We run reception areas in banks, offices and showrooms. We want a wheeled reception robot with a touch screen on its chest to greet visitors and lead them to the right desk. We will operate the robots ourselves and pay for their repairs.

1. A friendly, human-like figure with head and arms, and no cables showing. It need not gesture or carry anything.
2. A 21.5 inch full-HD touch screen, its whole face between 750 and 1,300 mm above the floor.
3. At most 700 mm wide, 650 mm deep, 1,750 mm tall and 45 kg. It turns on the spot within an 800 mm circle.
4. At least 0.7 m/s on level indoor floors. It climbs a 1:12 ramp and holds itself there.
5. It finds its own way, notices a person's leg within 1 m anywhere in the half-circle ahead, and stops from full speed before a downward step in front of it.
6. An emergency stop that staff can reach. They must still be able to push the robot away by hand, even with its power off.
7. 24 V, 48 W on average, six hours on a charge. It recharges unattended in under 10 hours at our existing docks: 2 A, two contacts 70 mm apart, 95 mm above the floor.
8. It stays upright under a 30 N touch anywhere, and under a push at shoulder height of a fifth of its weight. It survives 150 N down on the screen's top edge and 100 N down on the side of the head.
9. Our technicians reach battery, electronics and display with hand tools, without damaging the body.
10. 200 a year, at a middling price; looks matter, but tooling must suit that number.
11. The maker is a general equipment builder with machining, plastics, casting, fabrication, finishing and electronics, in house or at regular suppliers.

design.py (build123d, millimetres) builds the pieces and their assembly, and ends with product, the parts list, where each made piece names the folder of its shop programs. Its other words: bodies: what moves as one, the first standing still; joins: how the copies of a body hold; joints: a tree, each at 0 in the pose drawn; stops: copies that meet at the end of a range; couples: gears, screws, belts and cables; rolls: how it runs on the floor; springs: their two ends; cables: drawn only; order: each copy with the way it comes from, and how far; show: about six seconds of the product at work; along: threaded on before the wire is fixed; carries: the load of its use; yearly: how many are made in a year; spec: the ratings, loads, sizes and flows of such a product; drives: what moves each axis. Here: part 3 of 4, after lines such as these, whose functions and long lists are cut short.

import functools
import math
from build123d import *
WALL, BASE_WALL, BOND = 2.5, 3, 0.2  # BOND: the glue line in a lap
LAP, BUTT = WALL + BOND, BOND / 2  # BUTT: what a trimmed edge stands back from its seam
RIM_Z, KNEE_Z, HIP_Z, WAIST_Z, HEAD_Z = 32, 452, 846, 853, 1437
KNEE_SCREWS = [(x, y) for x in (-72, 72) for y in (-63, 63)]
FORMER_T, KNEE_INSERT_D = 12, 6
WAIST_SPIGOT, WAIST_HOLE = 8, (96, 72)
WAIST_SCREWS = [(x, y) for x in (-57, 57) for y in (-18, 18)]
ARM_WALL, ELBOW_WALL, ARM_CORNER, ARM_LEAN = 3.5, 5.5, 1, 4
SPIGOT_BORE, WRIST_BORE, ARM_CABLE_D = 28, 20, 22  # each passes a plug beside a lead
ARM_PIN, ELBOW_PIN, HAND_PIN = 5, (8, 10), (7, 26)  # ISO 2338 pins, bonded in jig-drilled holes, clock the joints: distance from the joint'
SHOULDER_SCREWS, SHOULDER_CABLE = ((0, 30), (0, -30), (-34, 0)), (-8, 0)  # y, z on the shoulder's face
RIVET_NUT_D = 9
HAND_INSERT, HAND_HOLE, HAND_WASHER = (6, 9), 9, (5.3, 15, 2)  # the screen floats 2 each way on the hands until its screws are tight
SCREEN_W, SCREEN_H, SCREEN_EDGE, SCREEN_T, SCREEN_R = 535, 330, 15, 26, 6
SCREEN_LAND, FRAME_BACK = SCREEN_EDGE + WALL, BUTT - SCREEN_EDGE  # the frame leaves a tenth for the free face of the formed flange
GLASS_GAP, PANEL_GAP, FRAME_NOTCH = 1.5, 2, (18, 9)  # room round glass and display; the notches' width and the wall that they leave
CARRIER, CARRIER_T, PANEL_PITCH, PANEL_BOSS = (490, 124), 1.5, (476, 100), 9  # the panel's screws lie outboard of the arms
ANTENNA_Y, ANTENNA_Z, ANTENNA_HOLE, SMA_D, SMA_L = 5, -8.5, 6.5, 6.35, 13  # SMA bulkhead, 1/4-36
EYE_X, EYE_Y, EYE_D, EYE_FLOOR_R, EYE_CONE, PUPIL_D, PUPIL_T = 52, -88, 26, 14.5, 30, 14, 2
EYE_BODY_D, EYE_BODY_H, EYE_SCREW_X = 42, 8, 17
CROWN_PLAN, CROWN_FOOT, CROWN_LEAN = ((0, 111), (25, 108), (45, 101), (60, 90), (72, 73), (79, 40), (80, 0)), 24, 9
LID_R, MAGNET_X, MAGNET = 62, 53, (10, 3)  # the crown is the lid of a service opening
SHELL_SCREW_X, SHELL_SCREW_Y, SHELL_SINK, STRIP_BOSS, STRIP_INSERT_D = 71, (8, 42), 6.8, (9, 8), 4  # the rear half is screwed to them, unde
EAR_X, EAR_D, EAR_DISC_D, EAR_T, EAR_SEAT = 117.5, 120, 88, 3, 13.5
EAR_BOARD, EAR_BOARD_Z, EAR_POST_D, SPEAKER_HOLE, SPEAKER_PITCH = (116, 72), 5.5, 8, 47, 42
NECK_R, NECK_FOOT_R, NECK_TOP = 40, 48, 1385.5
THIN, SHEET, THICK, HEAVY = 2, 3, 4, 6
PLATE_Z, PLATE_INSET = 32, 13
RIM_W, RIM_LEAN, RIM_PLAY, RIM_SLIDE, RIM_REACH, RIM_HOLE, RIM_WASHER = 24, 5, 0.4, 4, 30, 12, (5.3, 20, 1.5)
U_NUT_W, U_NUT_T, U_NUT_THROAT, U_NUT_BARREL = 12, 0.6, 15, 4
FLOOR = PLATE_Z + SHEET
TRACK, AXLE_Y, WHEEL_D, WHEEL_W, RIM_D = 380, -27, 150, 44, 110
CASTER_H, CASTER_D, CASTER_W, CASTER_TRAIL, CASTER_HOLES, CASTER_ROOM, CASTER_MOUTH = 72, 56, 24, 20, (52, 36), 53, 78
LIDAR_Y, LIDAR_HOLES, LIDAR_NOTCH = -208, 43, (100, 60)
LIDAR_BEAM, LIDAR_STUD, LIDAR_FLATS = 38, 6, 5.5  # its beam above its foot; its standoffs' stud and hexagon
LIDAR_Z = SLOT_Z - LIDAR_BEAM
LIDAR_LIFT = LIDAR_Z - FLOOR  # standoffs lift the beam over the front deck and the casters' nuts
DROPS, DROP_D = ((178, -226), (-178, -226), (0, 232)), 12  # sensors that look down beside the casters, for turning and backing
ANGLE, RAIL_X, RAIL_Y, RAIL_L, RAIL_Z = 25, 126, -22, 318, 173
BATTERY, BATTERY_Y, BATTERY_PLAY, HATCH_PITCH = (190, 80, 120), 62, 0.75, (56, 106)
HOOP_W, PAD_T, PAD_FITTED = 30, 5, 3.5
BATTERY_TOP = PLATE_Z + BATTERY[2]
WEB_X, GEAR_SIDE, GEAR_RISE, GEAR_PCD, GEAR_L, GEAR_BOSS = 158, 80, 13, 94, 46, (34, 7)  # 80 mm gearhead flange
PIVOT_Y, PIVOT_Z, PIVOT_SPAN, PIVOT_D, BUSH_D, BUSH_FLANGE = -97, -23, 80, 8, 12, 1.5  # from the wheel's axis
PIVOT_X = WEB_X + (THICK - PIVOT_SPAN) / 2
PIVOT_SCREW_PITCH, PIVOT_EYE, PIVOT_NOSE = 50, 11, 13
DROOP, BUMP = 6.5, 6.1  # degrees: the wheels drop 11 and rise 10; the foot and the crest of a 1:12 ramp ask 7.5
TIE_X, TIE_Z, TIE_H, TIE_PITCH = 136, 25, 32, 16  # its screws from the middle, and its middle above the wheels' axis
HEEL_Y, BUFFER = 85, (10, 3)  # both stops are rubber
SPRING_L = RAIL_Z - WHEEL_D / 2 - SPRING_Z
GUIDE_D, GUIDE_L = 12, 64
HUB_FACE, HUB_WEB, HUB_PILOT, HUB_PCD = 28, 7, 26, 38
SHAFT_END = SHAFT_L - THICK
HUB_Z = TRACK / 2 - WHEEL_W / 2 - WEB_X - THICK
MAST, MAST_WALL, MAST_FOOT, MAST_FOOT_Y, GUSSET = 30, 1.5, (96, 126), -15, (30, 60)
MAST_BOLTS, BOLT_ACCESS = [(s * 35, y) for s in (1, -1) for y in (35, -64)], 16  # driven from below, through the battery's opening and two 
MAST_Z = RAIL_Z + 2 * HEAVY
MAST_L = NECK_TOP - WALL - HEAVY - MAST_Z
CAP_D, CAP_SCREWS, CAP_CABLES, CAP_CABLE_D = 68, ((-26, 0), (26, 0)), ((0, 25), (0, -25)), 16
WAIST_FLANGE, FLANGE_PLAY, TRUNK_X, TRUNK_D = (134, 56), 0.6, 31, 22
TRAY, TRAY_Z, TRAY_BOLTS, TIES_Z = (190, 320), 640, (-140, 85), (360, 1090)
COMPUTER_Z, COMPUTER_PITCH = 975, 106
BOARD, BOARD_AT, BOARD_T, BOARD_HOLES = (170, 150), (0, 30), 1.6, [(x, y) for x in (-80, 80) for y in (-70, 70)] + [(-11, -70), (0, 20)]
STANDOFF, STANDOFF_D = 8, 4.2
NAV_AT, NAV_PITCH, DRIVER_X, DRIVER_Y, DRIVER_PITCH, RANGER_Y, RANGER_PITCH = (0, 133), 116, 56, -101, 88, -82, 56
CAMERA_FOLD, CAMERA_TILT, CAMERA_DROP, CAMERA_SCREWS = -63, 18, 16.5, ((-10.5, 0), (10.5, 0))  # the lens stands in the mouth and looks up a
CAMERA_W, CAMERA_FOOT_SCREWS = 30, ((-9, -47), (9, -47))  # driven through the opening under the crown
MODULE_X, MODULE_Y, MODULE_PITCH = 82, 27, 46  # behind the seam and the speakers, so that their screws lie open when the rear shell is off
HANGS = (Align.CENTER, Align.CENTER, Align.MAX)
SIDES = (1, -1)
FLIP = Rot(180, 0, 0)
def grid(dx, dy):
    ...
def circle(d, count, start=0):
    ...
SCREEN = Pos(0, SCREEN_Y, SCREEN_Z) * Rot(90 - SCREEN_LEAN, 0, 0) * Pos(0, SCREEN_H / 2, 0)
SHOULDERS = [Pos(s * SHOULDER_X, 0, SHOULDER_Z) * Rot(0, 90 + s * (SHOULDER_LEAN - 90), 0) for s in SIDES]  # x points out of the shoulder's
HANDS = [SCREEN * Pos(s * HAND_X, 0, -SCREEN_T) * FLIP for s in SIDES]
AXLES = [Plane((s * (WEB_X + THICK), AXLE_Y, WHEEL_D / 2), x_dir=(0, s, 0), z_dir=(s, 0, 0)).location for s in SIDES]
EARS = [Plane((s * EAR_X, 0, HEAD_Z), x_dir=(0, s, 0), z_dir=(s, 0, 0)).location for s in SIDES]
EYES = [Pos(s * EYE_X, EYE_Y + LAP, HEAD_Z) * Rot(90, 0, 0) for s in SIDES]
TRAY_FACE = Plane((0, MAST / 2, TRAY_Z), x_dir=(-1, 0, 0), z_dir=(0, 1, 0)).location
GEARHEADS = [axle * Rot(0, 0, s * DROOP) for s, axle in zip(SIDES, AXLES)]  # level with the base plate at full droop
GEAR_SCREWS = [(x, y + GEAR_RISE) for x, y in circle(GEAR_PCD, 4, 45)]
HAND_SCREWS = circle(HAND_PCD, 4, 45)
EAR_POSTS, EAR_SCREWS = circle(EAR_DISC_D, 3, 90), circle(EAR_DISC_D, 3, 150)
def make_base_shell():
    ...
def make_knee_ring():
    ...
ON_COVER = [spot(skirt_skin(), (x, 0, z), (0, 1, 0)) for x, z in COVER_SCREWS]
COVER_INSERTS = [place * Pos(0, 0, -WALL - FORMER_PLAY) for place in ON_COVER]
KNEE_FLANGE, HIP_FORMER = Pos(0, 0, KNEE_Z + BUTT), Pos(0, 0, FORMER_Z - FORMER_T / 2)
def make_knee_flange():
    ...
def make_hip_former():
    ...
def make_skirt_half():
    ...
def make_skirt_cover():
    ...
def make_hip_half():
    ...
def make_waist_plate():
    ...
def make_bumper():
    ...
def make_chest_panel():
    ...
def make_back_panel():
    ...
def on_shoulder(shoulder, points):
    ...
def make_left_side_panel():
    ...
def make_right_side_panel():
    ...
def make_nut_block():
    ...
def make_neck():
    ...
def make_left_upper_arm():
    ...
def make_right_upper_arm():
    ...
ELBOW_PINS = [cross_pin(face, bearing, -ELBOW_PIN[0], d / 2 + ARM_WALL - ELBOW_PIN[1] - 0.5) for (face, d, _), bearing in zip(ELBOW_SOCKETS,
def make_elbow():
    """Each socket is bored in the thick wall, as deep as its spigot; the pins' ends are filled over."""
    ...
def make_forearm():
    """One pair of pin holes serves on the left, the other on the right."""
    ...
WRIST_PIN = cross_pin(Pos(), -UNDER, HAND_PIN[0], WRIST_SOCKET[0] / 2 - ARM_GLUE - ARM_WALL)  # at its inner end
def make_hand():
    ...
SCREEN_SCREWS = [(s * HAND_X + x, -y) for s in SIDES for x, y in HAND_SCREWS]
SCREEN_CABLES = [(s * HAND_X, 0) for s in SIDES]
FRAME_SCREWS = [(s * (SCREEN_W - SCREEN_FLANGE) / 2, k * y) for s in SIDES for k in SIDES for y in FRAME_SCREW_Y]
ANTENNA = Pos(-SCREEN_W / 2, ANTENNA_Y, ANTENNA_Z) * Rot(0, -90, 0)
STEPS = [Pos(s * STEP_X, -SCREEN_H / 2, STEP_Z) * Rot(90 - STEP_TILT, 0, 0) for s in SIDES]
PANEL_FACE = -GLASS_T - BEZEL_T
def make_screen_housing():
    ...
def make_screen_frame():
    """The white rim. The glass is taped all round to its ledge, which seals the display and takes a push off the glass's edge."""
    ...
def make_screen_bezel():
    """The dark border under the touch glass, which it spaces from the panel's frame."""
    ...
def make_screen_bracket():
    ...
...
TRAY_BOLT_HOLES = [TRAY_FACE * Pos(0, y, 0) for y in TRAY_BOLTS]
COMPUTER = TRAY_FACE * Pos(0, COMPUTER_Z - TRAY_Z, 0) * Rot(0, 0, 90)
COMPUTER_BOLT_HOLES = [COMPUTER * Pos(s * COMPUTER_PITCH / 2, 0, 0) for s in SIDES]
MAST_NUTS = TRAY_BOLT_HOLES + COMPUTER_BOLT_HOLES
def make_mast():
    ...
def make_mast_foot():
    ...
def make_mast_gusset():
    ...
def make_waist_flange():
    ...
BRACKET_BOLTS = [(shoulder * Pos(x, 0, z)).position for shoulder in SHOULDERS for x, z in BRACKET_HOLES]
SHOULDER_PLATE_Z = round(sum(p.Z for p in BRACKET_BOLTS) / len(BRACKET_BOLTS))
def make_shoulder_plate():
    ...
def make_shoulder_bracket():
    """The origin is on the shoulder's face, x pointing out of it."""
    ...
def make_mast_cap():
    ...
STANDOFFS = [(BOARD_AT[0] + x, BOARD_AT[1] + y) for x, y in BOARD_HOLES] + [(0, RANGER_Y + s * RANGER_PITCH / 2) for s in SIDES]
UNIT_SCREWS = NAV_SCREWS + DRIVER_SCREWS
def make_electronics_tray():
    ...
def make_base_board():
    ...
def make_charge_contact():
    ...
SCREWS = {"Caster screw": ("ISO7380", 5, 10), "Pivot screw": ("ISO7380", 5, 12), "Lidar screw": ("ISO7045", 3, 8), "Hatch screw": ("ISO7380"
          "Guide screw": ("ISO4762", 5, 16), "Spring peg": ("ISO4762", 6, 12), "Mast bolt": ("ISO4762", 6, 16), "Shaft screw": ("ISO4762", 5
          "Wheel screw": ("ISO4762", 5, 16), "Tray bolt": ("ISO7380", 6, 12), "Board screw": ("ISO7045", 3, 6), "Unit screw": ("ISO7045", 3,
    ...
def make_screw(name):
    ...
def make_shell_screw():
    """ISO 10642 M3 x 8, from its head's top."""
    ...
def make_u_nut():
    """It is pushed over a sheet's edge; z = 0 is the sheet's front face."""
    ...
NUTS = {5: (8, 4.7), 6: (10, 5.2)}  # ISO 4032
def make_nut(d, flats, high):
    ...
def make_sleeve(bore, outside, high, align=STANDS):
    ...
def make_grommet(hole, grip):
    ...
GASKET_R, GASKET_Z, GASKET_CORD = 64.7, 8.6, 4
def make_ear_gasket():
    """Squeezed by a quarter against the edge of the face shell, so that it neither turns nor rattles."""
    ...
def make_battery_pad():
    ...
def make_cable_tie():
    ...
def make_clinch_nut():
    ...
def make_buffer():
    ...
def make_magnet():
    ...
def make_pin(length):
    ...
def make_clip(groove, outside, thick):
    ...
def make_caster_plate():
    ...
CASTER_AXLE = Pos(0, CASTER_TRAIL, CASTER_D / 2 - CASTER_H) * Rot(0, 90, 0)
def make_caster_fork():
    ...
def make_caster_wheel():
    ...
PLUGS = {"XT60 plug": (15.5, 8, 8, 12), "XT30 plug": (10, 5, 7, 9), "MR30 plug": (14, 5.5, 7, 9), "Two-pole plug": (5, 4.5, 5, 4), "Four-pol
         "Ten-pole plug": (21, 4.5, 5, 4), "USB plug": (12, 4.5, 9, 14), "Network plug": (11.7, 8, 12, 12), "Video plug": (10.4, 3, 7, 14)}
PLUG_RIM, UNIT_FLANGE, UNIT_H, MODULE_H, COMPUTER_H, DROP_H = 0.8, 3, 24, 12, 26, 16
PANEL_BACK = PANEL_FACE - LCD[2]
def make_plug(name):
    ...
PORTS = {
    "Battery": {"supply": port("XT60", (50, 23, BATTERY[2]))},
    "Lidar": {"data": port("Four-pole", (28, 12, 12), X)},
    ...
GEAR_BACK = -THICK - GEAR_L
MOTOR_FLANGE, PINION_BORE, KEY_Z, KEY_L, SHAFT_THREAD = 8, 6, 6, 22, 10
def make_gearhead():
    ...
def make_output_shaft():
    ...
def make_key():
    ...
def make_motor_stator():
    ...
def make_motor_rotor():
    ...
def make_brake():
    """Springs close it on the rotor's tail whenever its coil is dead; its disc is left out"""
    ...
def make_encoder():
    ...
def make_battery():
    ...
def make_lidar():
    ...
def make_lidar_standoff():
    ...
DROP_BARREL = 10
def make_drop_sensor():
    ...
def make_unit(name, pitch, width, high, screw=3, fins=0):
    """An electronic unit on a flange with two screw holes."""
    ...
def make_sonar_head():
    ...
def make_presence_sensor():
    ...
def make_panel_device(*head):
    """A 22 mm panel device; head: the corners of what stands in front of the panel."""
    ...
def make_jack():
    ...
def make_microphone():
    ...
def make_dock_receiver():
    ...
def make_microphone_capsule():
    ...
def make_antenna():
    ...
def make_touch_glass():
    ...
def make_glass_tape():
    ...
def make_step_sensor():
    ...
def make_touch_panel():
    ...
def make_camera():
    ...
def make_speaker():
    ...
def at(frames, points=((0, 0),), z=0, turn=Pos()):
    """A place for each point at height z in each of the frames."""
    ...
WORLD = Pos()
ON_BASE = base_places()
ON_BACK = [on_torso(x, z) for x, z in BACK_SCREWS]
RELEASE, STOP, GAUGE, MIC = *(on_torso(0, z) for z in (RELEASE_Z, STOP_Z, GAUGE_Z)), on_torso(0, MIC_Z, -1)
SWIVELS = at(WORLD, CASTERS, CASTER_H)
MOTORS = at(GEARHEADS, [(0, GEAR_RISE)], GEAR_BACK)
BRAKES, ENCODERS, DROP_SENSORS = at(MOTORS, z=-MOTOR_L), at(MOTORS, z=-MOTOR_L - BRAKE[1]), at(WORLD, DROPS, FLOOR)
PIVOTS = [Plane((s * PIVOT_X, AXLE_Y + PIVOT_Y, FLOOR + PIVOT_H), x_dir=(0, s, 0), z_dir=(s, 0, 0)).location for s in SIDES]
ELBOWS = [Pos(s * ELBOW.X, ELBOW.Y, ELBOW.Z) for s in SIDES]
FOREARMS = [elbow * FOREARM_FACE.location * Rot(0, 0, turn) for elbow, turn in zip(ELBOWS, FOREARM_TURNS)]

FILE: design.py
ARM_PINS, WRIST_PINS = [elbow * pin for elbow in ELBOWS for pin in ELBOW_PINS], [hand * WRIST_PIN for hand in HANDS]
BOARD_FACE = TRAY_FACE * Pos(*BOARD_AT, STANDOFF + BOARD_T)
NAVIGATOR = TRAY_FACE * Pos(*NAV_AT, THIN)
DRIVERS = at(TRAY_FACE, [(-s * DRIVER_X, DRIVER_Y) for s in SIDES], THIN, Rot(0, 0, 90))
RANGER = TRAY_FACE * Pos(0, RANGER_Y, STANDOFF) * Rot(0, 0, 90)
HEAD_FLOOR = Pos(0, 0, NECK_TOP + SHEET)
STRIPS = [Pos(0, 0, HEAD_Z) * Rot(0, 0, turn) for turn in (0, 180)]
MAGNETS = [strip * MAGNET_GAP for strip in STRIPS]
AMPLIFIER, SOUND_CARD = at(HEAD_FLOOR, [(s * MODULE_X, MODULE_Y) for s in SIDES])
CAPSULES = at([Pos(0, 0, HEAD_Z) * port for port in FACE_PORTS + REAR_PORTS], z=-WALL - 0.18)
CAMERA = HEAD_FLOOR * CAMERA_TAB
ON_NAPE = [Pos(0, 0, HEAD_Z) * place for place in SHELL_SCREWS]
RIM_LEGS = [bracket * RIM_LEG for bracket in RIM_BRACKETS]
ARM_TIE = Pos(0, AXLE_Y + PIVOT_Y - PIVOT_NOSE - THICK, WHEEL_D / 2 + TIE_Z) * Rot(90, 0, 0)
STEP_SENSORS = [SCREEN * place * Pos(0, 0, -0.4) for place in STEPS]
BRACKET_FACE = SCREEN * Pos(0, 0, WALL - SCREEN_T)
BLOCK_SEAT = -LAP - WALL - 0.3  # the glue line takes up the panel's curve
UNITS = {"Battery": [Pos(0, BATTERY_Y, PLATE_Z)], "Lidar": [Pos(0, LIDAR_Y, LIDAR_Z)], "Drop sensor": DROP_SENSORS, "Motor stator": MOTORS, "Brake": BRAKES, "Encoder": ENCODERS, "Motor driver": DRIVERS,
         "Sonar ranger": [RANGER], "Navigation computer": [NAVIGATOR], "Screen computer": [COMPUTER], "Touch panel": [SCREEN], "Amplifier": [AMPLIFIER], "Sound card": [SOUND_CARD]}
PLUGGED = {name: [(f"{unit}-{k}", place * mouth) for unit, ports in PORTS.items() for k, place in enumerate(UNITS[unit], 1) for plug, mouth in ports.values() if plug == name] for name in PLUGS}

if __name__ == "__main__":
    post, rail, gusset, bracket, hip = make_frame_post(), make_frame_rail(), make_mast_gusset(), make_shoulder_bracket(), make_hip_half()

    def each(piece, places):
        return [place * piece for place in places]

    def screws(name, places):
        return each(make_screw(name), places)

    def plugs(name):
        return each(make_plug(name), [mouth for _, mouth in PLUGGED[name]])

    assembly = Compound(children=[
        Pos(0, 0, PLATE_Z) * make_base_plate(),  # Base plate-1
        Pos(0, 0, CASTER_H) * make_front_deck(),  # Front deck-1
        Pos(0, 0, CASTER_H) * make_rear_deck(),  # Rear deck-1
        Pos(0, BATTERY_Y, BATTERY_TOP + PAD_FITTED) * make_battery_hoop(),  # Battery hoop-1
        *each(make_nut(5, *NUTS[5]), at(SWIVELS, grid(*CASTER_HOLES), SHEET)),  # Caster nut

        *each(make_nut(5, *NUTS[5]), at(WORLD, HATCH_SCREWS, FLOOR)),  # Hatch nut
        *each(make_nut(5, *NUTS[5]), at(WORLD, RIM_FEET, FLOOR)),  # Foot nut
        *each(make_nut(6, *NUTS[6]), at(WORLD, DECK_SCREWS, RAIL_Z - SHEET, FLIP)),  # Deck nut
        *each(post, [Pos(x, RAIL_Y + y, CASTER_H + SHEET + POST_L / 2) * Rot(0, 0, turn) for (x, y), turn in zip(grid(2 * (RAIL_X - SHEET), RAIL_L), (180, 90, 270, 0))]),  # Frame post
        *each(rail, [Plane((s * RAIL_X, RAIL_Y, RAIL_Z), x_dir=(0, 0, -1), z_dir=(0, s, 0)).location for s in SIDES]),  # Frame rail
        *each(make_caster_plate(), SWIVELS),  # Caster plate
        *each(make_caster_fork(), SWIVELS),  # Caster fork
        *each(make_caster_wheel(), [swivel * CASTER_AXLE for swivel in SWIVELS]),  # Caster wheel
        *screws("Caster screw", at(SWIVELS, grid(*CASTER_HOLES), -2.5, FLIP)),  # Caster screw
        Pos(WEB_X, AXLE_Y, WHEEL_D / 2) * make_left_swing_arm(),  # Left swing arm-1
        Pos(-WEB_X, AXLE_Y, WHEEL_D / 2) * make_right_swing_arm(),  # Right swing arm-1
        ARM_TIE * make_arm_tie(),  # Arm tie-1
        *screws("Tie screw", at(ARM_TIE, TIE_SCREWS, THICK)),  # Tie screw
        *each(make_pivot_bracket(), at(WORLD, [(s * PIVOT_X, AXLE_Y + PIVOT_Y) for s in SIDES], FLOOR)),  # Pivot bracket
        *each(make_nut(5, *NUTS[5]), at(WORLD, PIVOT_SCREWS, FLOOR + SHEET)),  # Pivot nut
        *screws("Pivot screw", at(WORLD, PIVOT_SCREWS, PLATE_Z, FLIP)),  # Pivot screw
        *each(make_pivot_bush(), [pivot * turn * Pos(0, 0, (PIVOT_SPAN + THICK) / 2) for pivot in PIVOTS for turn in (Pos(), FLIP)]),  # Pivot bush
        *each(make_pivot_pin(), PIVOTS),  # Pivot pin
        *each(make_clip(PIN_GROOVE_D, 12, 0.7), [pivot * turn * Pos(0, 0, PIN_GROOVE + 0.02) for pivot in PIVOTS for turn in (Pos(), FLIP)]),  # Pivot clip
        *screws("Spring peg", at(WORLD, SPRINGS, RAIL_Z - SPRING_L)),  # Spring peg
        *each(make_nut(6, 10, 7), at(WORLD, SPRINGS, RAIL_Z - SPRING_L - THICK, FLIP)),  # Peg nut
        *each(make_spring(), at(WORLD, SPRINGS, RAIL_Z - SPRING_L)),  # Spring
        *each(make_spring_guide(), at(WORLD, SPRINGS, RAIL_Z)),  # Spring guide
        *screws("Guide screw", at(WORLD, SPRINGS, RAIL_Z + HEAVY)),  # Guide screw
        *each(make_buffer(), at(WORLD, [(s * (WEB_X + THICK / 2), AXLE_Y + HEEL_Y) for s in SIDES], FLOOR, FLIP) + at(WORLD, SPRINGS, RAIL_Z - GUIDE_L)),  # Buffer
        *each(make_axle(), AXLES),  # Axle
        *each(make_wheel_hub(), at(AXLES, z=HUB_Z)),  # Wheel hub
        *each(make_tyre(), at(AXLES, z=HUB_Z)),  # Tyre
        *screws("Wheel screw", at(AXLES, circle(HUB_PCD, 4, 45), HUB_FACE + HUB_WEB)),  # Wheel screw
        *screws("Shaft screw", at(AXLES, z=HUB_FACE + HUB_WEB)),  # Shaft screw
        *each(make_gearhead(), GEARHEADS),  # Gearhead
        *each(make_output_shaft(), AXLES),  # Output shaft
        *each(make_key(), at(AXLES, [(KEY_SEAT, 0)], KEY_Z)),  # Key
        *each(make_motor_stator(), MOTORS),  # Motor stator
        *each(make_motor_rotor(), MOTORS),  # Motor rotor
        *each(make_sleeve(PINION_BORE, 8.8, 13.9), MOTORS),  # Input pinion
        *screws("Motor screw", at(GEARHEADS, GEAR_SCREWS, GEAR_BACK - MOTOR_FLANGE, FLIP)),  # Motor screw
        *each(make_brake(), BRAKES),  # Brake
        *each(make_encoder(), ENCODERS),  # Encoder
        *screws("Gearhead screw", at(GEARHEADS, GEAR_SCREWS)),  # Gearhead screw
        Pos(0, BATTERY_Y, PLATE_Z) * make_battery(),  # Battery-1
        Pos(0, BATTERY_Y, BATTERY_TOP + PAD_FITTED) * make_battery_pad(),  # Battery pad-1
        Pos(0, BATTERY_Y, PLATE_Z - THIN) * make_battery_tray(),  # Battery tray-1
        *screws("Hatch screw", at(WORLD, HATCH_SCREWS, PLATE_Z - THIN, FLIP)),  # Hatch screw
        Pos(0, LIDAR_Y, LIDAR_Z) * make_lidar(),  # Lidar-1
        *each(make_lidar_standoff(), at(WORLD, LIDAR_SCREWS, FLOOR)),  # Lidar standoff
        *screws("Lidar screw", at(WORLD, LIDAR_SCREWS, PLATE_Z, FLIP)),  # Lidar screw
        *each(make_drop_sensor(), DROP_SENSORS),  # Drop sensor
        *each(make_nut(DROP_D, 18, 6), at(DROP_SENSORS, z=-SHEET, turn=FLIP)),  # Sensor nut
        Pos(0, 0, RAIL_Z) * make_mast_deck(),  # Mast deck-1
        *screws("Deck screw", at(WORLD, DECK_SCREWS, RAIL_Z + HEAVY)),  # Deck screw
        Pos(0, 0, MAST_Z - HEAVY) * make_mast_foot(),  # Mast foot-1
        Pos(0, 0, MAST_Z) * make_mast(),  # Mast-1
        *each(gusset, [Plane((-s * THICK / 2, s * MAST / 2, MAST_Z), x_dir=(0, s, 0), z_dir=(s, 0, 0)).location for s in SIDES]),  # Mast gusset
        Pos(0, 0, HIP_Z - HEAVY) * make_waist_flange(),  # Waist flange-1
        *each(make_grommet(TRUNK_D, HEAVY), at(WORLD, [(s * TRUNK_X, 0) for s in SIDES], HIP_Z - HEAVY)),  # Waist grommet
        Pos(0, MAST / 2 + HEAVY, SHOULDER_PLATE_Z) * Rot(90, 0, 0) * make_shoulder_plate(),  # Shoulder plate-1
        Pos(0, 0, MAST_Z + MAST_L) * make_mast_cap(),  # Mast cap-1
        *screws("Mast bolt", at(WORLD, MAST_BOLTS, RAIL_Z, FLIP)),  # Mast bolt
        TRAY_FACE * make_electronics_tray(),  # Electronics tray-1
        *screws("Tray bolt", at(TRAY_BOLT_HOLES, z=THIN)),  # Tray bolt
        *each(make_sleeve(3, STANDOFF_D, STANDOFF), at(TRAY_FACE, STANDOFFS)),  # Board standoff
        *each(make_clinch_nut(), at(TRAY_FACE, UNIT_SCREWS, 0, FLIP)),  # Unit nut
        BOARD_FACE * Pos(0, 0, -BOARD_T) * make_base_board(),  # Base board-1
        *screws("Board screw", at(BOARD_FACE, BOARD_HOLES)),  # Board screw
        NAVIGATOR * make_unit("Navigation computer", NAV_PITCH, 54, UNIT_H, fins=7),  # Navigation computer-1
        *each(make_unit("Motor driver", DRIVER_PITCH, 60, UNIT_H, fins=8), DRIVERS),  # Motor driver
        RANGER * make_unit("Sonar ranger", RANGER_PITCH, 44, UNIT_H),  # Sonar ranger-1
        *screws("Unit screw", at(TRAY_FACE, UNIT_SCREWS, THIN + UNIT_FLANGE) + at(RANGER, grid(RANGER_PITCH, 0)[::2], UNIT_FLANGE)),  # Unit screw
        COMPUTER * make_unit("Screen computer", COMPUTER_PITCH, 78, COMPUTER_H, screw=6, fins=10),  # Screen computer-1
        *screws("Computer screw", at(COMPUTER_BOLT_HOLES, z=UNIT_FLANGE)),  # Computer screw
        *each(make_cable_tie(), [Pos(0, 0, z) for z in TIES_Z]),  # Cable tie
        make_base_shell(),  # Base shell-1
        make_bumper(),  # Bumper-1
        *each(make_rim_bracket(), RIM_BRACKETS),  # Rim bracket
        *each(make_u_nut(), RIM_LEGS),  # Rim nut
        *screws("Rim screw", at(RIM_LEGS, z=RIM_LEG_DEPTH + 0.04)),  # Rim screw
        *each(make_sleeve(*RIM_WASHER), at(WORLD, RIM_FEET, PLATE_Z - THIN, FLIP)),  # Foot washer
        *screws("Foot screw", at(WORLD, RIM_FEET, PLATE_Z - THIN - RIM_WASHER[2], FLIP)),  # Foot screw
        *each(make_sonar_head(), at(ON_BASE["sonar"], z=0.25)),  # Sonar head
        *each(make_presence_sensor(), at(ON_BASE["presence"], z=0.25)),  # Presence sensor
        *each(make_panel_device((0, 26), (7, 26), (10, 23), (10, 12), (14.5, 9)), at(ON_BASE["switch"], z=0.25)),  # Main switch
        *each(make_dock_receiver(), at(ON_BASE["beacon"], z=0.02)),  # Dock receiver
        *each(make_jack(), at(ON_BASE["jack"], z=0.02)),  # Charge socket
        *each(make_nut(8, 13, 4), at(ON_BASE["jack"], z=-BASE_WALL - 0.3, turn=FLIP)),  # Socket nut
        *each(make_charge_contact(), at(ON_BASE["contact"], z=0.02)),  # Charge contact
        *each(make_nut(5, *NUTS[5]), at(ON_BASE["contact"], z=-BASE_WALL - 0.15, turn=FLIP)),  # Contact nut
        make_knee_ring(),  # Knee ring-1
        KNEE_FLANGE * make_knee_flange(),  # Knee flange-1
        *each(make_sleeve(5, KNEE_INSERT_D, 8, HANGS), at(KNEE_FLANGE, KNEE_SCREWS, 0, FLIP)),  # Knee insert
        *screws("Knee screw", at(WORLD, KNEE_SCREWS, KNEE_Z - BASE_WALL, FLIP)),  # Knee screw
        HIP_FORMER * make_hip_former(),  # Hip former-1
        make_skirt_half(),  # Skirt half-1
        make_skirt_cover(),  # Skirt cover-1
        *each(make_sleeve(4, 5, 8, HANGS), at(COVER_INSERTS, z=-0.2)),  # Cover insert
        *screws("Cover screw", at(ON_COVER, z=0.02)),  # Cover screw
        *each(hip, [Pos(), Rot(0, 0, 180)]),  # Hip half
        Pos(0, 0, HIP_Z) * make_waist_plate(),  # Waist plate-1
        *screws("Waist screw", at(WORLD, WAIST_SCREWS, WAIST_Z + WAIST_SPIGOT)),  # Waist screw
        make_left_side_panel(),  # Left side panel-1
        make_right_side_panel(),  # Right side panel-1
        make_chest_panel(),  # Chest panel-1
        make_back_panel(),  # Back panel-1
        *each(make_nut_block(), at(ON_BACK, z=BLOCK_SEAT, turn=FLIP)),  # Nut block
        *each(make_sleeve(4, 5, 8, HANGS), at(ON_BACK, z=BLOCK_SEAT)),  # Back insert
        *screws("Back screw", at(ON_BACK, z=0.02)),  # Back screw
        STOP * Pos(0, 0, 0.05) * make_panel_device((0, 28), (12, 27), (20, 22), (20, 18), (10, 16), (10, 8), (14.5, 6)),  # Stop button-1
        GAUGE * Pos(0, 0, 0.05) * make_panel_device((0, 5), (13, 5), (14.5, 3)),  # Battery gauge-1
        RELEASE * Pos(0, 0, 0.05) * make_panel_device((0, 2.5), (9, 2.5), (9, 2), (12.5, 2)),  # Release button-1
        *each(make_sleeve(22, 28, 5), at(ON_BASE["switch"], z=-BASE_WALL - 0.8, turn=FLIP) + at([STOP, GAUGE, RELEASE], z=-WALL - 0.4, turn=FLIP)),  # Panel nut
        MIC * Pos(0, 0, 0.02) * make_microphone(),  # Microphone-1
        *each(bracket, SHOULDERS),  # Shoulder bracket
        *screws("Bracket bolt", [Pos(p.X, MAST / 2 + HEAVY + THICK, p.Z) * Rot(-90, 0, 0) for p in BRACKET_BOLTS]),  # Bracket bolt
        *screws("Shoulder screw", at([p for shoulder in SHOULDERS for p in on_shoulder(shoulder, SHOULDER_SCREWS)], z=-WALL - BUTT - THICK, turn=FLIP)),  # Shoulder screw
        *each(make_sleeve(6, RIVET_NUT_D, 13), [p for shoulder in SHOULDERS for p in on_shoulder(shoulder, SHOULDER_SCREWS)] + at(MAST_NUTS, turn=FLIP)),  # Rivet nut
        *each(make_grommet(ARM_CABLE_D, ARM_WALL + WALL + BUTT + THICK), at([on_shoulder(shoulder, [SHOULDER_CABLE])[0] for shoulder in SHOULDERS], z=ARM_WALL, turn=FLIP)),  # Shoulder grommet
        ELBOWS[0] * make_left_upper_arm(),  # Left upper arm-1
        ELBOWS[1] * make_right_upper_arm(),  # Right upper arm-1
        *each(make_elbow(), ELBOWS),  # Elbow
        *each(make_forearm(), FOREARMS),  # Forearm
        *each(make_hand(), HANDS),  # Hand
        *each(make_sleeve(5, HAND_INSERT[0], 8, HANGS), at(HANDS, HAND_SCREWS, 0, FLIP)),  # Hand insert
        *each(make_pin(ELBOW_PIN[1]), ARM_PINS),  # Elbow pin
        *each(make_pin(HAND_PIN[1]), WRIST_PINS),  # Wrist pin
        SCREEN * make_screen_housing(),  # Screen housing-1
        BRACKET_FACE * make_screen_bracket(),  # Screen bracket-1
        *each(make_sleeve(*HAND_WASHER), at(BRACKET_FACE, SCREEN_SCREWS, CARRIER_T)),  # Hand washer
        *screws("Hand screw", at(BRACKET_FACE, SCREEN_SCREWS, CARRIER_T + HAND_WASHER[2])),  # Hand screw
        SCREEN * make_touch_panel(),  # Touch panel-1
        SCREEN * Pos(0, 0, PANEL_FACE) * make_screen_bezel(),  # Screen bezel-1
        SCREEN * make_touch_glass(),  # Touch glass-1
        SCREEN * Pos(0, 0, PANEL_FACE) * make_glass_tape(),  # Glass tape-1
        SCREEN * make_screen_frame(),  # Screen frame-1
        *screws("Frame screw", at(SCREEN, FRAME_SCREWS, -SCREEN_LAND, FLIP)),  # Frame screw
        *each(make_step_sensor(), STEP_SENSORS),  # Step sensor
        *screws("Panel screw", at(SCREEN, grid(*PANEL_PITCH), -SCREEN_T, FLIP)),  # Panel screw
        SCREEN * ANTENNA * make_antenna(),  # Antenna-1
        SCREEN * ANTENNA * Pos(0, 0, -FRAME_NOTCH[1]) * FLIP * make_nut(SMA_D, 8, 2),  # Antenna nut-1
        *each(make_grommet(TRUNK_D, WALL + CARRIER_T), at(SCREEN, SCREEN_CABLES, -SCREEN_T)),  # Wrist grommet
        Pos(0, 0, NECK_TOP) * make_neck(),  # Neck-1
        Pos(0, 0, NECK_TOP) * make_head_bracket(),  # Head bracket-1
        *screws("Head screw", at(HEAD_FLOOR, CAP_SCREWS)),  # Head screw
        *each(make_grommet(CAP_CABLE_D, HEAVY + WALL + SHEET), at(WORLD, CAP_CABLES, MAST_Z + MAST_L)),  # Neck grommet
        HEAD_FLOOR * make_camera_bracket(),  # Camera bracket-1
        CAMERA * make_camera(),  # Camera-1
        AMPLIFIER * make_unit("Amplifier", MODULE_PITCH, 34, MODULE_H),  # Amplifier-1
        SOUND_CARD * make_unit("Sound card", MODULE_PITCH, 34, MODULE_H),  # Sound card-1
        *screws("Module screw", at(HEAD_FLOOR, MODULE_SCREWS, UNIT_FLANGE) + at(CAMERA, CAMERA_SCREWS, UNIT_FLANGE) + at(HEAD_FLOOR, CAMERA_FOOT_SCREWS, SHEET)),  # Module screw
        Pos(0, 0, HEAD_Z) * make_face_shell(),  # Face shell-1
        Pos(0, 0, HEAD_Z) * make_rear_head_shell(),  # Rear head shell-1
        *each(make_seam_strip(), STRIPS),  # Seam strip
        *each(make_chin_strip(), STRIPS),  # Chin strip
        *screws("Chin screw", at(HEAD_FLOOR, CHIN_SCREWS)),  # Chin screw
        *each(make_sleeve(3, STRIP_INSERT_D, 6, HANGS), at(ON_NAPE, z=-STRIP_SEAT - 0.05)),  # Shell insert
        *each(make_shell_screw(), at(ON_NAPE, z=-0.04)),  # Shell screw
        *each(make_magnet(), at(MAGNETS, z=-MAGNET[1]) + MAGNETS),  # Magnet
        *each(make_microphone_capsule(), CAPSULES),  # Microphone capsule
        Pos(0, 0, HEAD_Z) * Rot(-CROWN_LEAN, 0, 0) * make_crown(),  # Crown-1
        *each(make_eye_lens(), EYES),  # Eye lens
        *each(make_pupil(), at(EYES, z=EYE_FRONT - PUPIL_T)),  # Pupil
        *each(make_eye_board(), at(EYES, z=-EYE_BODY_H - BOARD_T)),  # Eye board
        *screws("Eye screw", at(EYES, EYE_SCREWS, -EYE_BODY_H - BOARD_T, FLIP)),  # Eye screw
        *each(make_ear_cup(), EARS),  # Ear cup
        *each(make_ear_gasket(), at(EARS, z=GASKET_Z)),  # Ear gasket
        *each(make_speaker(), at(EARS, z=WALL)),  # Speaker
        *screws("Speaker screw", at(EARS, grid(SPEAKER_PITCH, SPEAKER_PITCH), WALL + 2)),  # Speaker screw
        *each(make_ear_board(), at(EARS, z=EAR_BOARD_Z)),  # Ear board
        *screws("Ear screw", at(EARS, EAR_SCREWS, EAR_BOARD_Z + BOARD_T)),  # Ear screw
        *each(make_ear_light_ring(), at(EARS, z=EAR_SEAT)),  # Ear light ring
        *each(make_ear_disc(), at(EARS, z=EAR_SEAT)),  # Ear disc
        *plugs("XT60 plug"),  # XT60 plug
        *plugs("XT30 plug"),  # XT30 plug
        *plugs("MR30 plug"),  # MR30 plug
        *plugs("Two-pole plug"),  # Two-pole plug
        *plugs("Four-pole plug"),  # Four-pole plug
        *plugs("Six-pole plug"),  # Six-pole plug
        *plugs("Ten-pole plug"),  # Ten-pole plug
        *plugs("USB plug"),  # USB plug
        *plugs("Network plug"),  # Network plug
        *plugs("Video plug"),  # Video plug
    ])


# ================================================================ product
def n(name, *numbers):
    return [f"{name}-{k}" for k in numbers or (1,)]


def first(name, count, after=0):
    return n(name, *range(after + 1, after + count + 1))


def of_side(name, k, count=1):
    """The copies of the left (k = 0) or right (k = 1) side."""
    return first(name, count, k * count)


def joined(kind, a, b):
    """Pairs in step; a single copy pairs with all."""
    return [[p, q, kind] for p, q in zip(a * len(b) if len(a) == 1 else a, b * len(a) if len(b) == 1 else b)]


def put(copies, way=None, travel=40, **more):
    way = Plane(way).z_dir if isinstance(way, Location) else way
    return {"put": copies, **({"from": [round(v, 5) for v in way], "travel": travel} if way else {}), **more}


def one_by_one(name, places, travel=40, after=0):
    return [put(n(name, after + k + 1), place, travel) for k, place in enumerate(places)]


def group(name, *steps):
    return {"group": name, "steps": list(steps)}


def made(material, finish, **more):
    return {"material": material, "finish": finish, **more}


def thread(d, pitch, start, end, male=False):
    return {"male": male, "d": d, "pitch": pitch, "from": list(start), "to": list(end)}


def unit(name, finish, grams, **more):
    return {"bought": name, "finish": finish, "grams": grams, **more}


UP, DOWN, FRONT, BACK = (0, 0, 1), (0, 0, -1), (0, -1, 0), (0, 1, 0)
WHITE, BLUE, BLACK, POWDER = "#f4f4f6 paint", "#1a1fa8 paint", "black plastic", "#2b2d30 paint"
STEEL, ALUMINIUM, SHEET_ALUMINIUM = "mild steel S235", "aluminium 6061-T6", "aluminium 5052-H32"
HAND_NAMES = ("left", "right")
RATIO, MOTOR_TORQUE, GEAR_EFFICIENCY = 25, 0.191, 0.8
MOTOR = "brushless motor 24 V 60 W 3000 rpm with Hall sensors, 1000-line encoder and spring-applied brake of 0.12 N m, 5 W, 80 mm flange"
GEARBOX = "parallel shaft gearbox 25:1, 80 mm flange, 15 shaft, 8 N m, 450 N radial"
CASTER = "plate swivel caster 56 x 24, polyurethane, 40 kg"
BARREL = [thread(22, 1.5, (0, 0, 0), (0, 0, -12), True)]

MADE = {
    **{name: made("ABS", WHITE) for name in ("Base shell", "Skirt half", "Skirt cover", "Waist plate", "Left side panel", "Right side panel", "Hand", "Screen housing", "Screen frame", "Face shell", "Rear head shell", "Ear cup")},
    **{name: made("ABS", BLUE) for name in ("Knee ring", "Hip half", "Chest panel", "Back panel", "Neck", "Crown")},
    **{name: made("PA6", WHITE) for name in ("Left upper arm", "Right upper arm", "Forearm")},
    **{name: made("ABS", "white plastic") for name in ("Knee flange", "Hip former", "Nut block")},
    "Elbow": made("PA6", BLUE), "Seam strip": made("PA12", "white plastic"), "Chin strip": made("PA12", "white plastic"), "Ear disc": made("ABS", "#d9dce2 plastic"),
    "Ear light ring": made("acrylic", "#cfdcee plastic"), "Eye lens": made("acrylic", "#8fc8ff plastic"), "Pupil": made("acrylic", "#0a0a30 plastic"), "Screen bezel": made("acrylic", "#33353d plastic"),
    **{name: made(STEEL, POWDER) for name in ("Base plate", "Front deck", "Rear deck", "Battery hoop", "Frame post", "Frame rail", "Mast foot", "Mast", "Mast gusset", "Waist flange", "Shoulder plate", "Mast cap")},
    **{name: made(STEEL, "zinc steel") for name in ("Left swing arm", "Right swing arm", "Arm tie", "Pivot bracket", "Rim bracket", "Battery tray", "Mast deck", "Shoulder bracket", "Head bracket", "Camera bracket")},
    "Electronics tray": made(SHEET_ALUMINIUM, "aluminium"), "Screen bracket": made(SHEET_ALUMINIUM, "aluminium"),
    **{name: made(ALUMINIUM, "aluminium") for name in ("Wheel hub", "Spring guide")},
    "Axle": made("steel C45", "blackened steel"), "Pivot pin": made("steel C45", "blackened steel"), "Pivot bush": made("phosphor bronze", "bronze"), "Spring": made("spring steel", "steel"),
    "Tyre": made("rubber NR", "black rubber"), "Charge contact": made("brass C360", "nickel"),
    **{name: made("FR4", "green plastic") for name in ("Base board", "Eye board", "Ear board")},
}
BOUGHT = {
    **{name: {"bought": f"{kind} {d}x{length}" if kind == "TAPPING" else f"{kind} M{d}x{length}"} for name, (kind, d, length) in SCREWS.items()},
    **{name: {"bought": size} for name, size in (("Shell screw", "ISO10642 M3x8"), ("Shell insert", "INSERT M3x6"), ("Deck nut", "ISO4032 M6"), ("Peg nut", "ISO7040 M6"), ("Unit nut", "CLINCH M3"), ("Cover insert", "INSERT M4x8"),
                                                ("Socket nut", "ISO4035 M8x1"), ("Pivot clip", "DIN6799 6"), ("Board standoff", "STANDOFF M3x8"),
                                                ("Sensor nut", "ISO4035 M12x1"), ("Knee insert", "INSERT M5x8"), ("Back insert", "INSERT M4x8"), ("Hand insert", "INSERT M5x8"),
                                                ("Elbow pin", "ISO2338 5x10"), ("Wrist pin", "ISO2338 5x26"), ("Buffer", "FOOT 10x3"), ("Magnet", "MAGNET 10x3"), ("Charge socket", "JACK 5.5x2.1"))},

    **{name: unit(f"{name}, keyed", BLACK, round(width * height * (depth + grip) / 500, 1)) for name, (width, height, depth, grip) in PLUGS.items()},
    **{f"{name} nut": {"bought": "ISO4032 M5"} for name in ("Caster", "Hatch", "Pivot", "Foot", "Contact")},
    "Battery pad": unit("self-adhesive EPDM foam pad 70 x 30 x 5", "black rubber", 2, material="foam"),
    "Ear gasket": unit("EPDM foam cord 4, ring of 125", "black rubber", 2, material="foam"),
    "Cable tie": unit("cable tie 4.8 x 200", BLACK, 1, material="PA6"),
    "Hand washer": unit("heavy washer DIN 7349, 5.3 x 15 x 2", "zinc steel", 2.4, material="steel"),
    "Foot washer": unit("mudguard washer 5.3 x 20 x 1.5", "zinc steel", 3.4, material="steel"),
    "Rim nut": unit("U-nut M4 with a threaded barrel, for 2 mm sheet, throat 15", "zinc steel", 2.8, material="steel", threads=[thread(4, 0.7, (0, 0, -THIN), (0, 0, -THIN - U_NUT_BARREL))]),
    "Key": unit("parallel key DIN 6885 B 5 x 5 x 22", "steel", 4.3, material="steel C45"),
    "Rivet nut": unit("knurled rivet nut M6, flush head", "zinc steel", 4, material="steel", threads=[thread(6, 1, (0, 0, 0), (0, 0, 13))]),
    "Panel nut": unit("panel nut M22 x 1.5", BLACK, 2, threads=[thread(22, 1.5, (0, 0, 0), (0, 0, 5))]),
    "Caster plate": unit(CASTER, "zinc steel", 95), "Caster fork": unit(CASTER, "zinc steel", 90), "Caster wheel": unit(CASTER, "#303030 plastic", 65),
    "Gearhead": unit(GEARBOX, "aluminium", 820, threads=[thread(5, 0.8, (x, y, z), (x, y, z + depth)) for x, y in GEAR_SCREWS for z, depth in ((-THICK, -12), (GEAR_BACK, 12))]),
    "Output shaft": unit(GEARBOX, "steel", 110, threads=[thread(5, 0.8, (0, 0, SHAFT_END), (0, 0, SHAFT_END - SHAFT_THREAD))]), "Input pinion": unit(GEARBOX, "steel", 3.5),
    "Motor stator": unit(MOTOR, "black paint", 900), "Motor rotor": unit(MOTOR, "steel", 290), "Brake": unit(MOTOR, "black paint", 260), "Encoder": unit(MOTOR, BLACK, 50),
    "Battery": unit("lithium battery pack 24 V 15 Ah in a hard ABS case, with protection board and thermistor", "#2a6fc9 plastic", 2700),
    "Lidar": unit("360 degree lidar, 25 m, 5 V 2 W", BLACK, 190, threads=[thread(3, 0.5, (x, y, 0), (x, y, 7)) for x, y in grid(LIDAR_HOLES, LIDAR_HOLES)]),
    "Lidar standoff": unit(f"hexagon standoff M3 x {LIDAR_LIFT}, male-female", "zinc steel", 2.4, material="steel",
                           threads=[thread(3, 0.5, (0, 0, 0), (0, 0, LIDAR_STUD + 1)), thread(3, 0.5, (0, 0, LIDAR_LIFT), (0, 0, LIDAR_LIFT + LIDAR_STUD), True)]),
    "Navigation computer": unit("fanless navigation computer 5 V 8 W", "dark grey paint", 220),
    "Motor driver": unit("brushless motor driver 24 V 8 A, 15 A peak, with encoder and enable inputs and a fault output", "black paint", 180),
    "Sonar head": unit("ultrasonic transducer head 40 kHz, 20 mm", BLACK, 8),
    "Sonar ranger": unit("ultrasonic ranging module, five channels of sender and receiver fired in turn, I2C, 5 V", BLACK, 45),
    "Drop sensor": unit("infrared floor sensor 5 V, M12 x 1, range 60, output high while it sees the floor", BLACK, 10, threads=[thread(DROP_D, 1, (0, 0, 0), (0, 0, -DROP_BARREL), True)]),
    "Step sensor": unit("time-of-flight distance sensor in an 8 mm holder, 5 V, 50 Hz, range 1.3 m, 5 degree beam, sends each distance on a serial line", BLACK, 2),
    "Dock receiver": unit("38 kHz infrared receiver in an 8 mm holder, 5 V", BLACK, 2),
    "Presence sensor": unit("infrared presence sensor 5 V, 16 mm", "#b4b4bc plastic", 8),
    "Main switch": unit("latching push-button switch 22 mm with a raised cap, 24 V 20 A", BLACK, 45, threads=BARREL),
    "Release button": unit("flush momentary push-button 22 mm, 24 V 3 A", "white plastic", 25, threads=BARREL),
    "Stop button": unit("latching emergency stop switch 22 mm, normally closed, 24 V 3 A", "#c81e1e plastic", 45, threads=BARREL),
    "Battery gauge": unit("battery gauge 22 mm, 24 V", BLACK, 15, threads=BARREL),
    "Microphone": unit("electret microphone in an 8 mm holder", "steel", 2),
    "Antenna": unit("2.4 GHz stub antenna with SMA bulkhead", BLACK, 5, threads=[thread(SMA_D, 0.706, (0, 0, 0), (0, 0, -SMA_L), True)]),
    "Antenna nut": unit("SMA nut 1/4-36", "brass", 0.5, threads=[thread(SMA_D, 0.706, (0, 0, 0), (0, 0, 2))]),
    **{f"{name} grommet": unit(f"rubber grommet for a hole of {hole}, grip {grip}", "black rubber", 2, material="rubber EPDM") for name, hole, grip in (("Waist", 22, 6), ("Wrist", 22, 4), ("Shoulder", 22, 10), ("Neck", 16, 11.5))},
    "Bumper": unit("self-adhesive EPDM safety edge 24 x 7, 1.9 m, with a ribbon switch along its lower lip and an 8k2 end resistor", "black rubber", 280, material="rubber EPDM"),
    "Touch panel": unit("21.5 inch 1920 x 1080 open-frame display with video and touch controller, 12 V 15 W", "#7f8694 plastic", 2200,
                        threads=[thread(4, 0.7, (x, y, PANEL_BACK - PANEL_BOSS), (x, y, PANEL_BACK)) for x, y in grid(*PANEL_PITCH)]),
    "Touch glass": unit("capacitive touch glass for a 21.5 inch display, 527 x 322 x 2, with its tail", "clear", 848, material="glass"),
    "Glass tape": unit("double-sided acrylic foam tape 1 mm, black, die-cut frame 527 x 322", "#33353d plastic", 15, material="foam"),
    "Screen computer": unit("fanless Android computer, 2 GB, 8 GB, 12 V 6 W, with a 12 V outlet for its display", "dark grey paint", 260),
    "Camera": unit("2 megapixel USB camera module 5 V with a 5 mm lens, 70 degrees high", BLACK, 5),
    "Amplifier": unit("stereo amplifier module 12 V 2 x 5 W with supply terminals", "#1d4fa0 plastic", 25),
    "Sound card": unit("USB sound card with hub and inputs for five microphones, 5 V", "green plastic", 20),
    "Microphone capsule": unit("electret microphone capsule 6 x 2.7", "aluminium", 0.3),
    "Speaker": unit("loudspeaker 52 mm 4 ohm 5 W", "black paint", 70),
}

PLUG_COPIES = [(f"{name}-{k}", socket, mouth) for name, sockets in PLUGGED.items() for k, (socket, mouth) in enumerate(sockets, 1)]
BODIES, STOPS, COUPLES, DRIVES, COILS = {"chassis": [], "swing": n("Arm tie") + first("Tie screw", 4)}, [], [], [], []
JOINTS = [{"name": "swing", "type": "hinge", "on": "chassis", "moves": "swing", "at": PIVOTS[0].position, "axis": [1, 0, 0], "range": [-DROOP, BUMP]}]
for k, (s, hand) in enumerate(zip(SIDES, HAND_NAMES)):
    wheel, rotor, arm = f"{hand} wheel", f"{hand} rotor", f"{hand.title()} swing arm-1"
    carried = [c for name, count in (("Pivot bush", 2), ("Spring peg", 1), ("Peg nut", 1), ("Gearhead", 1), ("Gearhead screw", 4), ("Motor stator", 1), ("Motor screw", 4), ("Brake", 1), ("Encoder", 1))
               for c in of_side(name, k, count)]
    BODIES["swing"] += [arm, *carried, *(copy for copy, socket, _ in PLUG_COPIES if socket in carried)]
    BODIES[wheel] = [c for name, count in (("Axle", 1), ("Wheel hub", 1), ("Tyre", 1), ("Wheel screw", 4), ("Shaft screw", 1), ("Output shaft", 1), ("Key", 1)) for c in of_side(name, k, count)]
    BODIES[rotor] = of_side("Motor rotor", k) + of_side("Input pinion", k)
    JOINTS += [{"name": wheel, "type": "hinge", "on": "swing", "moves": wheel, "at": AXLES[k].position, "axis": [1, 0, 0]},
               {"name": rotor, "type": "hinge", "on": "swing", "moves": rotor, "at": MOTORS[k].position, "axis": [1, 0, 0]}]
    STOPS += [{"joint": "swing", "at": -DROOP, "between": [arm, *of_side("Buffer", k)]}, {"joint": "swing", "at": BUMP, "between": [*of_side("Spring peg", k), *of_side("Buffer", k + 2)]}]
    COUPLES.append({"follows": rotor, "drive": wheel, "ratio": RATIO, "between": [*of_side("Input pinion", k), *of_side("Output shaft", k)], "unit": True})
    rated = round(MOTOR_TORQUE * RATIO * GEAR_EFFICIENCY, 1)
    DRIVES.append({"joint": wheel, "by": [*of_side("Motor stator", k), *of_side("Motor rotor", k)], "rated": rated, "peak": 2 * rated, "speed": 635, "brake": True})  # 0.83 m/s
    COILS.append({"copy": f"Spring-{k + 1}", "from": ["chassis", [*SPRINGS[k], RAIL_Z]], "to": ["swing", [*SPRINGS[k], RAIL_Z - SPRING_L]]})
for k, swivel in enumerate(SWIVELS, 1):
    BODIES[f"swivel {k}"], BODIES[f"caster {k}"] = n("Caster fork", k), n("Caster wheel", k)
    JOINTS += [{"name": f"swivel {k}", "type": "hinge", "on": "chassis", "moves": f"swivel {k}", "at": swivel.position, "axis": UP},
               {"name": f"caster {k}", "type": "hinge", "on": f"swivel {k}", "moves": f"caster {k}", "at": (swivel * CASTER_AXLE).position, "axis": [1, 0, 0]}]

SIDE_PANELS, UPPER_ARMS, SWING_ARMS = ([f"{hand.title()} {name}-1" for hand in HAND_NAMES] for name in ("side panel", "upper arm", "swing arm"))
twice = lambda copies, times=2: [c for c in copies for _ in range(times)]
JOINS = [
    # MIG fillet welds, made before coating; the nuts are tacked on, so that every screw is worked from one side
    *joined("weld", n("Base plate"), ["Front deck-1", "Rear deck-1", "Battery hoop-1", *first("Hatch nut", 4), *first("Foot nut", 6)]), ["Battery hoop-1", "Rear deck-1", "weld"],
    *joined("weld", first("Frame post", 4), ["Rear deck-1", "Front deck-1"] * 2), *joined("weld", first("Frame post", 4), twice(first("Frame rail", 2))),
    *joined("weld", first("Caster nut", 16), twice(["Front deck-1", "Rear deck-1"], 8)), *joined("weld", first("Deck nut", 4), twice(first("Frame rail", 2))),
    *joined("weld", first("Pivot nut", 4), twice(first("Pivot bracket", 2))),
    *joined("weld", n("Mast"), ["Mast foot-1", *first("Mast gusset", 2), "Waist flange-1", "Shoulder plate-1", "Mast cap-1"]), *joined("weld", n("Mast foot"), first("Mast gusset", 2)),
    *joined("press", first("Pivot bush", 4), twice(SWING_ARMS)),
    *joined("press", first("Input pinion", 2), first("Motor rotor", 2)),
    *joined("press", first("Board standoff", 8) + first("Unit nut", 6), n("Electronics tray")), *([copy, socket, "press"] for copy, socket, _ in PLUG_COPIES),
    *joined("glue", first("Elbow pin", 4), twice(first("Elbow", 2))), *joined("glue", first("Wrist pin", 2), first("Hand", 2)),  # set in with their joints' adhesive
    # The knurled inserts are melted in with a hot tip, not pressed cold
    *joined("press", first("Knee insert", 4) + first("Cover insert", 2), n("Knee flange")), *joined("press", first("Cover insert", 2, 2), n("Hip former")),
    *joined("press", first("Back insert", 4), first("Nut block", 4)), *joined("press", first("Hand insert", 8), twice(first("Hand", 2), 4)),
    *joined("press", first("Shell insert", 4), first("Seam strip", 2) + first("Chin strip", 2)),
    *joined("crimp", first("Rivet nut", 6), twice(UPPER_ARMS, 3)), *joined("crimp", first("Rivet nut", 4, 6), n("Mast")),
    *joined("tie", first("Cable tie", 2), n("Mast")),
    # Methacrylate adhesive on bare faces, the nylon flamed and primed; knee flange and hip former are sanded to their skirt
    ["Knee ring-1", "Base shell-1", "glue"], *joined("glue", n("Skirt half"), ["Knee flange-1", "Hip former-1"]), *joined("glue", first("Hip half", 2), ["Skirt half-1", "Skirt cover-1"]),
    ["Hip half-1", "Waist plate-1", "glue"], *joined("glue", first("Nut block", 4), twice(SIDE_PANELS)), *joined("glue", n("Chest panel"), SIDE_PANELS),
    *joined("glue", first("Elbow", 2), UPPER_ARMS), *joined("glue", first("Elbow", 2), first("Forearm", 2)), *joined("glue", first("Hand", 2), first("Forearm", 2)),
    *joined("glue", first("Eye lens", 2), n("Face shell")), *joined("glue", first("Eye lens", 2), first("Pupil", 2)),
    *joined("glue", first("Seam strip", 2) + first("Chin strip", 2), n("Face shell")),
    *joined("glue", first("Magnet", 4), first("Seam strip", 2) + twice(n("Crown"))), *joined("magnet", first("Magnet", 2), first("Magnet", 2, 2)),
    *joined("glue", first("Ear disc", 2), first("Ear light ring", 2)),
    # Polyurethane adhesive for the tyres, hot melt for the sensors
    *joined("glue", first("Tyre", 2), first("Wheel hub", 2)), *joined("glue", first("Sonar head", 10) + first("Presence sensor", 2) + n("Dock receiver"), n("Base shell")), ["Microphone-1", "Chest panel-1", "glue"],
    *joined("glue", first("Microphone capsule", 4), twice(["Face shell-1", "Rear head shell-1"])), *joined("glue", first("Step sensor", 2), n("Screen frame")),
    # Adhesive tape, not glue; the ear trim peels off for a speaker or its lights
    ["Bumper-1", "Base shell-1", "glue"], ["Battery pad-1", "Battery hoop-1", "glue"], *joined("glue", n("Screen bezel"), ["Touch panel-1", "Touch glass-1"]),
    *joined("glue", n("Glass tape"), ["Screen frame-1", "Touch glass-1"]),
    *joined("glue", first("Buffer", 4), twice(n("Base plate")) + first("Spring guide", 2)), *joined("glue", first("Speaker", 2), first("Ear cup", 2)),
    *joined("glue", first("Ear cup", 2), first("Ear light ring", 2)), *joined("glue", first("Ear cup", 2), first("Ear disc", 2)),
]


def plug_in(*units):
    return [put([copy], mouth, 14) for copy, socket, mouth in PLUG_COPIES if socket.rpartition("-")[0] in units]


def drive_steps(k):
    s, hand = SIDES[k], HAND_NAMES[k]
    out, inward = (s, 0, 0), (-s, 0, 0)
    one = lambda name, count=1: of_side(name, k, count)
    return [
        group(f"{hand} motor", put(one("Motor rotor") + one("Motor stator") + one("Brake") + one("Encoder")), put(one("Input pinion"), out, 20)),
        group(f"{hand} gearmotor", put([f"@{hand} motor"]), put(one("Gearhead") + one("Output shaft"), out), put(one("Motor screw", 4), inward, 110), put(one("Key"), (0, s, 0), 20)),
        group(f"{hand} fork", put(one("Pivot bracket")), put(one("Pivot nut", 2), UP)),
        group(f"{hand} drive", put([SWING_ARMS[k]]), put(one("Pivot bush", 2)[:1], out), put(one("Pivot bush", 2)[1:], inward), put(one("Spring peg"), UP), put(one("Peg nut"), DOWN, 15),
              put([f"@{hand} gearmotor"], inward, 50), put(one("Gearhead screw", 4), out, 60), put(one("Axle"), out),
              put([f"@{hand} fork"], DOWN, 60), put(one("Pivot pin"), out, 110), put(one("Pivot clip", 2), (0, -s, 0), 15)),
        put([f"@{hand} drive"], out, 280), put(one("Pivot screw", 2), DOWN),
        group(f"{hand} wheel", put(one("Wheel hub")), put(one("Tyre"), out, 60)), put([f"@{hand} wheel"], out, 160), put(one("Wheel screw", 4) + one("Shaft screw"), out),
    ]


def arm_steps(k):
    one = lambda name, count=1: of_side(name, k, count)
    inward, hand = -Plane(SHOULDERS[k]).x_dir, HAND_NAMES[k]
    return [
        group(f"{hand} hand", put(one("Hand")), put(one("Hand insert", 4), SCREEN)),
        # The arm's three leads are laid through each piece before it is joined
        group(f"{hand} arm", put([UPPER_ARMS[k]]), put(one("Rivet nut", 3), inward), put(one("Elbow"), DOWN), put(n("Elbow pin", 2 * k + 1), ARM_PINS[2 * k], 25),
              put(one("Forearm"), SCREEN), put(n("Elbow pin", 2 * k + 2), ARM_PINS[2 * k + 1], 25), put([f"@{hand} hand"], SCREEN), put(one("Wrist pin"), WRIST_PINS[k])),
        *(group(f"nut block {j + 1}", put(n("Nut block", j + 1)), put(n("Back insert", j + 1), ON_BACK[j])) for j in (2 * k, 2 * k + 1)),
        group(f"{hand} side", put([SIDE_PANELS[k]]), *(put([f"@nut block {j + 1}"], ON_BACK[j] * FLIP, 20) for j in (2 * k, 2 * k + 1)), put([f"@{hand} arm"], -inward, 60),
              put(one("Shoulder bracket"), inward, 130), put(one("Shoulder screw", 3), inward), put(one("Shoulder grommet"), inward, 20)),
        put([f"@{hand} side"], (SIDES[k], 0, 0), 200), put(one("Bracket bolt", 2), BACK, 90),
    ]


def ear_steps(k):
    one = lambda name, count=1: of_side(name, k, count)
    cup, trim = (f"{HAND_NAMES[k]} ear {part}" for part in ("cup", "trim"))
    return [group(cup, put(one("Ear cup")), put(one("Ear gasket"), EARS[k] * FLIP), put(one("Speaker"), EARS[k])), put([f"@{cup}"], EARS[k]),
            *(put(one(name, count), EARS[k]) for name, count in (("Speaker screw", 4), ("Ear board", 1), ("Ear screw", 3))),
            group(trim, put(one("Ear light ring")), put(one("Ear disc"), EARS[k])), put([f"@{trim}"], EARS[k])]


inside = lambda places: [place * FLIP for place in places]
# Service: the electrics lie behind the skirt cover, the back panel and the rear head shell, whose upper screws the crown hides. The display comes off with its frame, by twelve screws from behind.
# With the robot laid on its back, the battery slides out on its hatch and the casters unscrew; four mast bolts and six rim screws then free the chassis with drives and lidar.
# It draws out 190 on the service loops of its leads, which brings their plugs 85 clear of the shell's rim
ORDER = [
    put(n("Base plate")), put(first("Hatch nut", 4), UP), put(first("Foot nut", 6), UP), put(["Front deck-1", "Rear deck-1"], UP, 60), put(first("Caster nut", 16), UP), put(n("Battery hoop"), UP),
    *(group(f"{hand} rail", put(of_side("Frame rail", k)), put(of_side("Deck nut", k, 2), DOWN)) for k, hand in enumerate(HAND_NAMES)),
    put(first("Frame post", 4), UP), *(put([f"@{hand} rail"], UP) for hand in HAND_NAMES), put(n("Battery pad"), DOWN, 140),
    *(put(n("Caster plate", k) + n("Caster fork", k) + n("Caster wheel", k), DOWN, 80) for k in range(1, 5)), put(first("Caster screw", 16), DOWN, 80),
    put(first("Buffer", 2), UP), *drive_steps(0), *drive_steps(1), put(n("Arm tie"), (1, 0, 0), 450), put(first("Tie screw", 4), FRONT),
    group("lidar", put(n("Lidar")), put(first("Lidar standoff", 4), DOWN, 20)),
    put(["@lidar"], UP, 60), put(first("Lidar screw", 4), DOWN), put(first("Drop sensor", 3), UP), put(first("Sensor nut", 3), DOWN, 20),
    *plug_in("Motor stator", "Brake", "Encoder", "Lidar", "Drop sensor"), put(first("Spring", 2), UP, 90),
    group("deck", put(n("Mast deck")), put(first("Spring guide", 2), DOWN), put(first("Guide screw", 2), UP), put(first("Buffer", 2, 2), DOWN)), put(["@deck"], UP, 90), put(first("Deck screw", 4), UP),
    group("mast", put(n("Mast")), put(n("Mast foot"), DOWN), put(n("Mast gusset", 1), BACK), put(n("Mast gusset", 2), FRONT), put(n("Waist flange"), UP, 560), put(n("Shoulder plate"), BACK), put(n("Mast cap"), UP)),
    put(["@mast"], UP), put(first("Mast bolt", 4), DOWN, 160),
    put(first("Rivet nut", 4, 6), BACK), put(first("Waist grommet", 2), UP, 20), put(first("Cable tie", 2), in_place="tied"),
    group("knee flange", put(n("Knee flange")), put(first("Knee insert", 4), DOWN), *one_by_one("Cover insert", ON_COVER[:2])),
    group("hip former", put(n("Hip former")), *one_by_one("Cover insert", ON_COVER[2:], after=2)),
    group("skirt", put(n("Skirt half")), put(["@knee flange"], BACK, 160), put(["@hip former"], BACK, 160), put(n("Hip half", 1), FRONT, 160), put(n("Waist plate"), UP)),
    group("lower body", put(n("Base shell")), put(n("Knee ring"), UP, 60), put(n("Bumper"), in_place="wound"), *one_by_one("Sonar head", ON_BASE["sonar"]), *one_by_one("Presence sensor", ON_BASE["presence"]),
          *one_by_one("Dock receiver", ON_BASE["beacon"]), *one_by_one("Main switch", ON_BASE["switch"], 50), *one_by_one("Panel nut", inside(ON_BASE["switch"])), *one_by_one("Charge socket", ON_BASE["jack"]), *one_by_one("Socket nut", inside(ON_BASE["jack"])),
          *one_by_one("Charge contact", ON_BASE["contact"]), *one_by_one("Contact nut", inside(ON_BASE["contact"])), put(["@skirt"], UP), put(first("Knee screw", 4), DOWN)),
    put(["@lower body"], UP, 1380), put(first("Waist screw", 4), UP),
    *(step for k, leg in enumerate(RIM_LEGS, 1) for step in (group(f"rim bracket {k}", put(n("Rim bracket", k)), put(n("Rim nut", k), -Plane(leg).x_dir, 25)), put([f"@rim bracket {k}"], DOWN))),
    *one_by_one("Rim screw", RIM_LEGS), put(first("Foot washer", 6), DOWN, 20), put(first("Foot screw", 6), DOWN, 20),
    *arm_steps(0), *arm_steps(1),
    group("chest", put(n("Chest panel")), put(n("Microphone"), MIC)), put(["@chest"], FRONT, 220),
    group("back", put(n("Back panel")), put(n("Stop button"), STOP, 50), put(n("Battery gauge"), GAUGE, 50), put(n("Release button"), RELEASE, 50),
          *one_by_one("Panel nut", inside([STOP, GAUGE, RELEASE]), after=1)),
    put(n("Neck"), UP, 110),
    put(n("Head bracket"), UP), put(first("Head screw", 2), UP), put(first("Neck grommet", 2), UP, 20),
    *(group(f"eye {k}", put(n("Eye lens", k)), put(n("Pupil", k), FRONT), put(n("Eye board", k), BACK), put(of_side("Eye screw", k - 1, 2), BACK)) for k in (1, 2)),
    group("face", put(n("Face shell")), put(["@eye 1"], BACK, 100), put(["@eye 2"], BACK, 100), *one_by_one("Microphone capsule", inside(CAPSULES[:2]), 20),
          put(first("Seam strip", 2) + first("Chin strip", 2), BACK), *one_by_one("Magnet", MAGNETS, 10), *one_by_one("Shell insert", ON_NAPE, 10)),
    group("rear head", put(n("Rear head shell")), *one_by_one("Microphone capsule", inside(CAPSULES[2:]), 20, after=2)),
    put(["@face"], FRONT, 140), put(first("Chin screw", 2), UP, 180), *ear_steps(0), *ear_steps(1),
    group("camera", put(n("Camera bracket")), put(n("Camera"), CAMERA), put(first("Module screw", 2, 4), CAMERA)), put(["@camera"], path=[(0, 6, 0), (0, 0, 45), (0, 200, 0)]), put(first("Module screw", 2, 6), UP, 180),
    put(["Amplifier-1", "Sound card-1"], BACK, 110), put(first("Module screw", 4), UP, 180), *plug_in("Amplifier", "Sound card"),
    put(["@rear head"], BACK, 120), *one_by_one("Shell screw", ON_NAPE, 20),
    group("crown", put(n("Crown")), *one_by_one("Magnet", inside(MAGNETS), 10, after=2)), put(["@crown"], Rot(-CROWN_LEAN, 0, 0), 100),
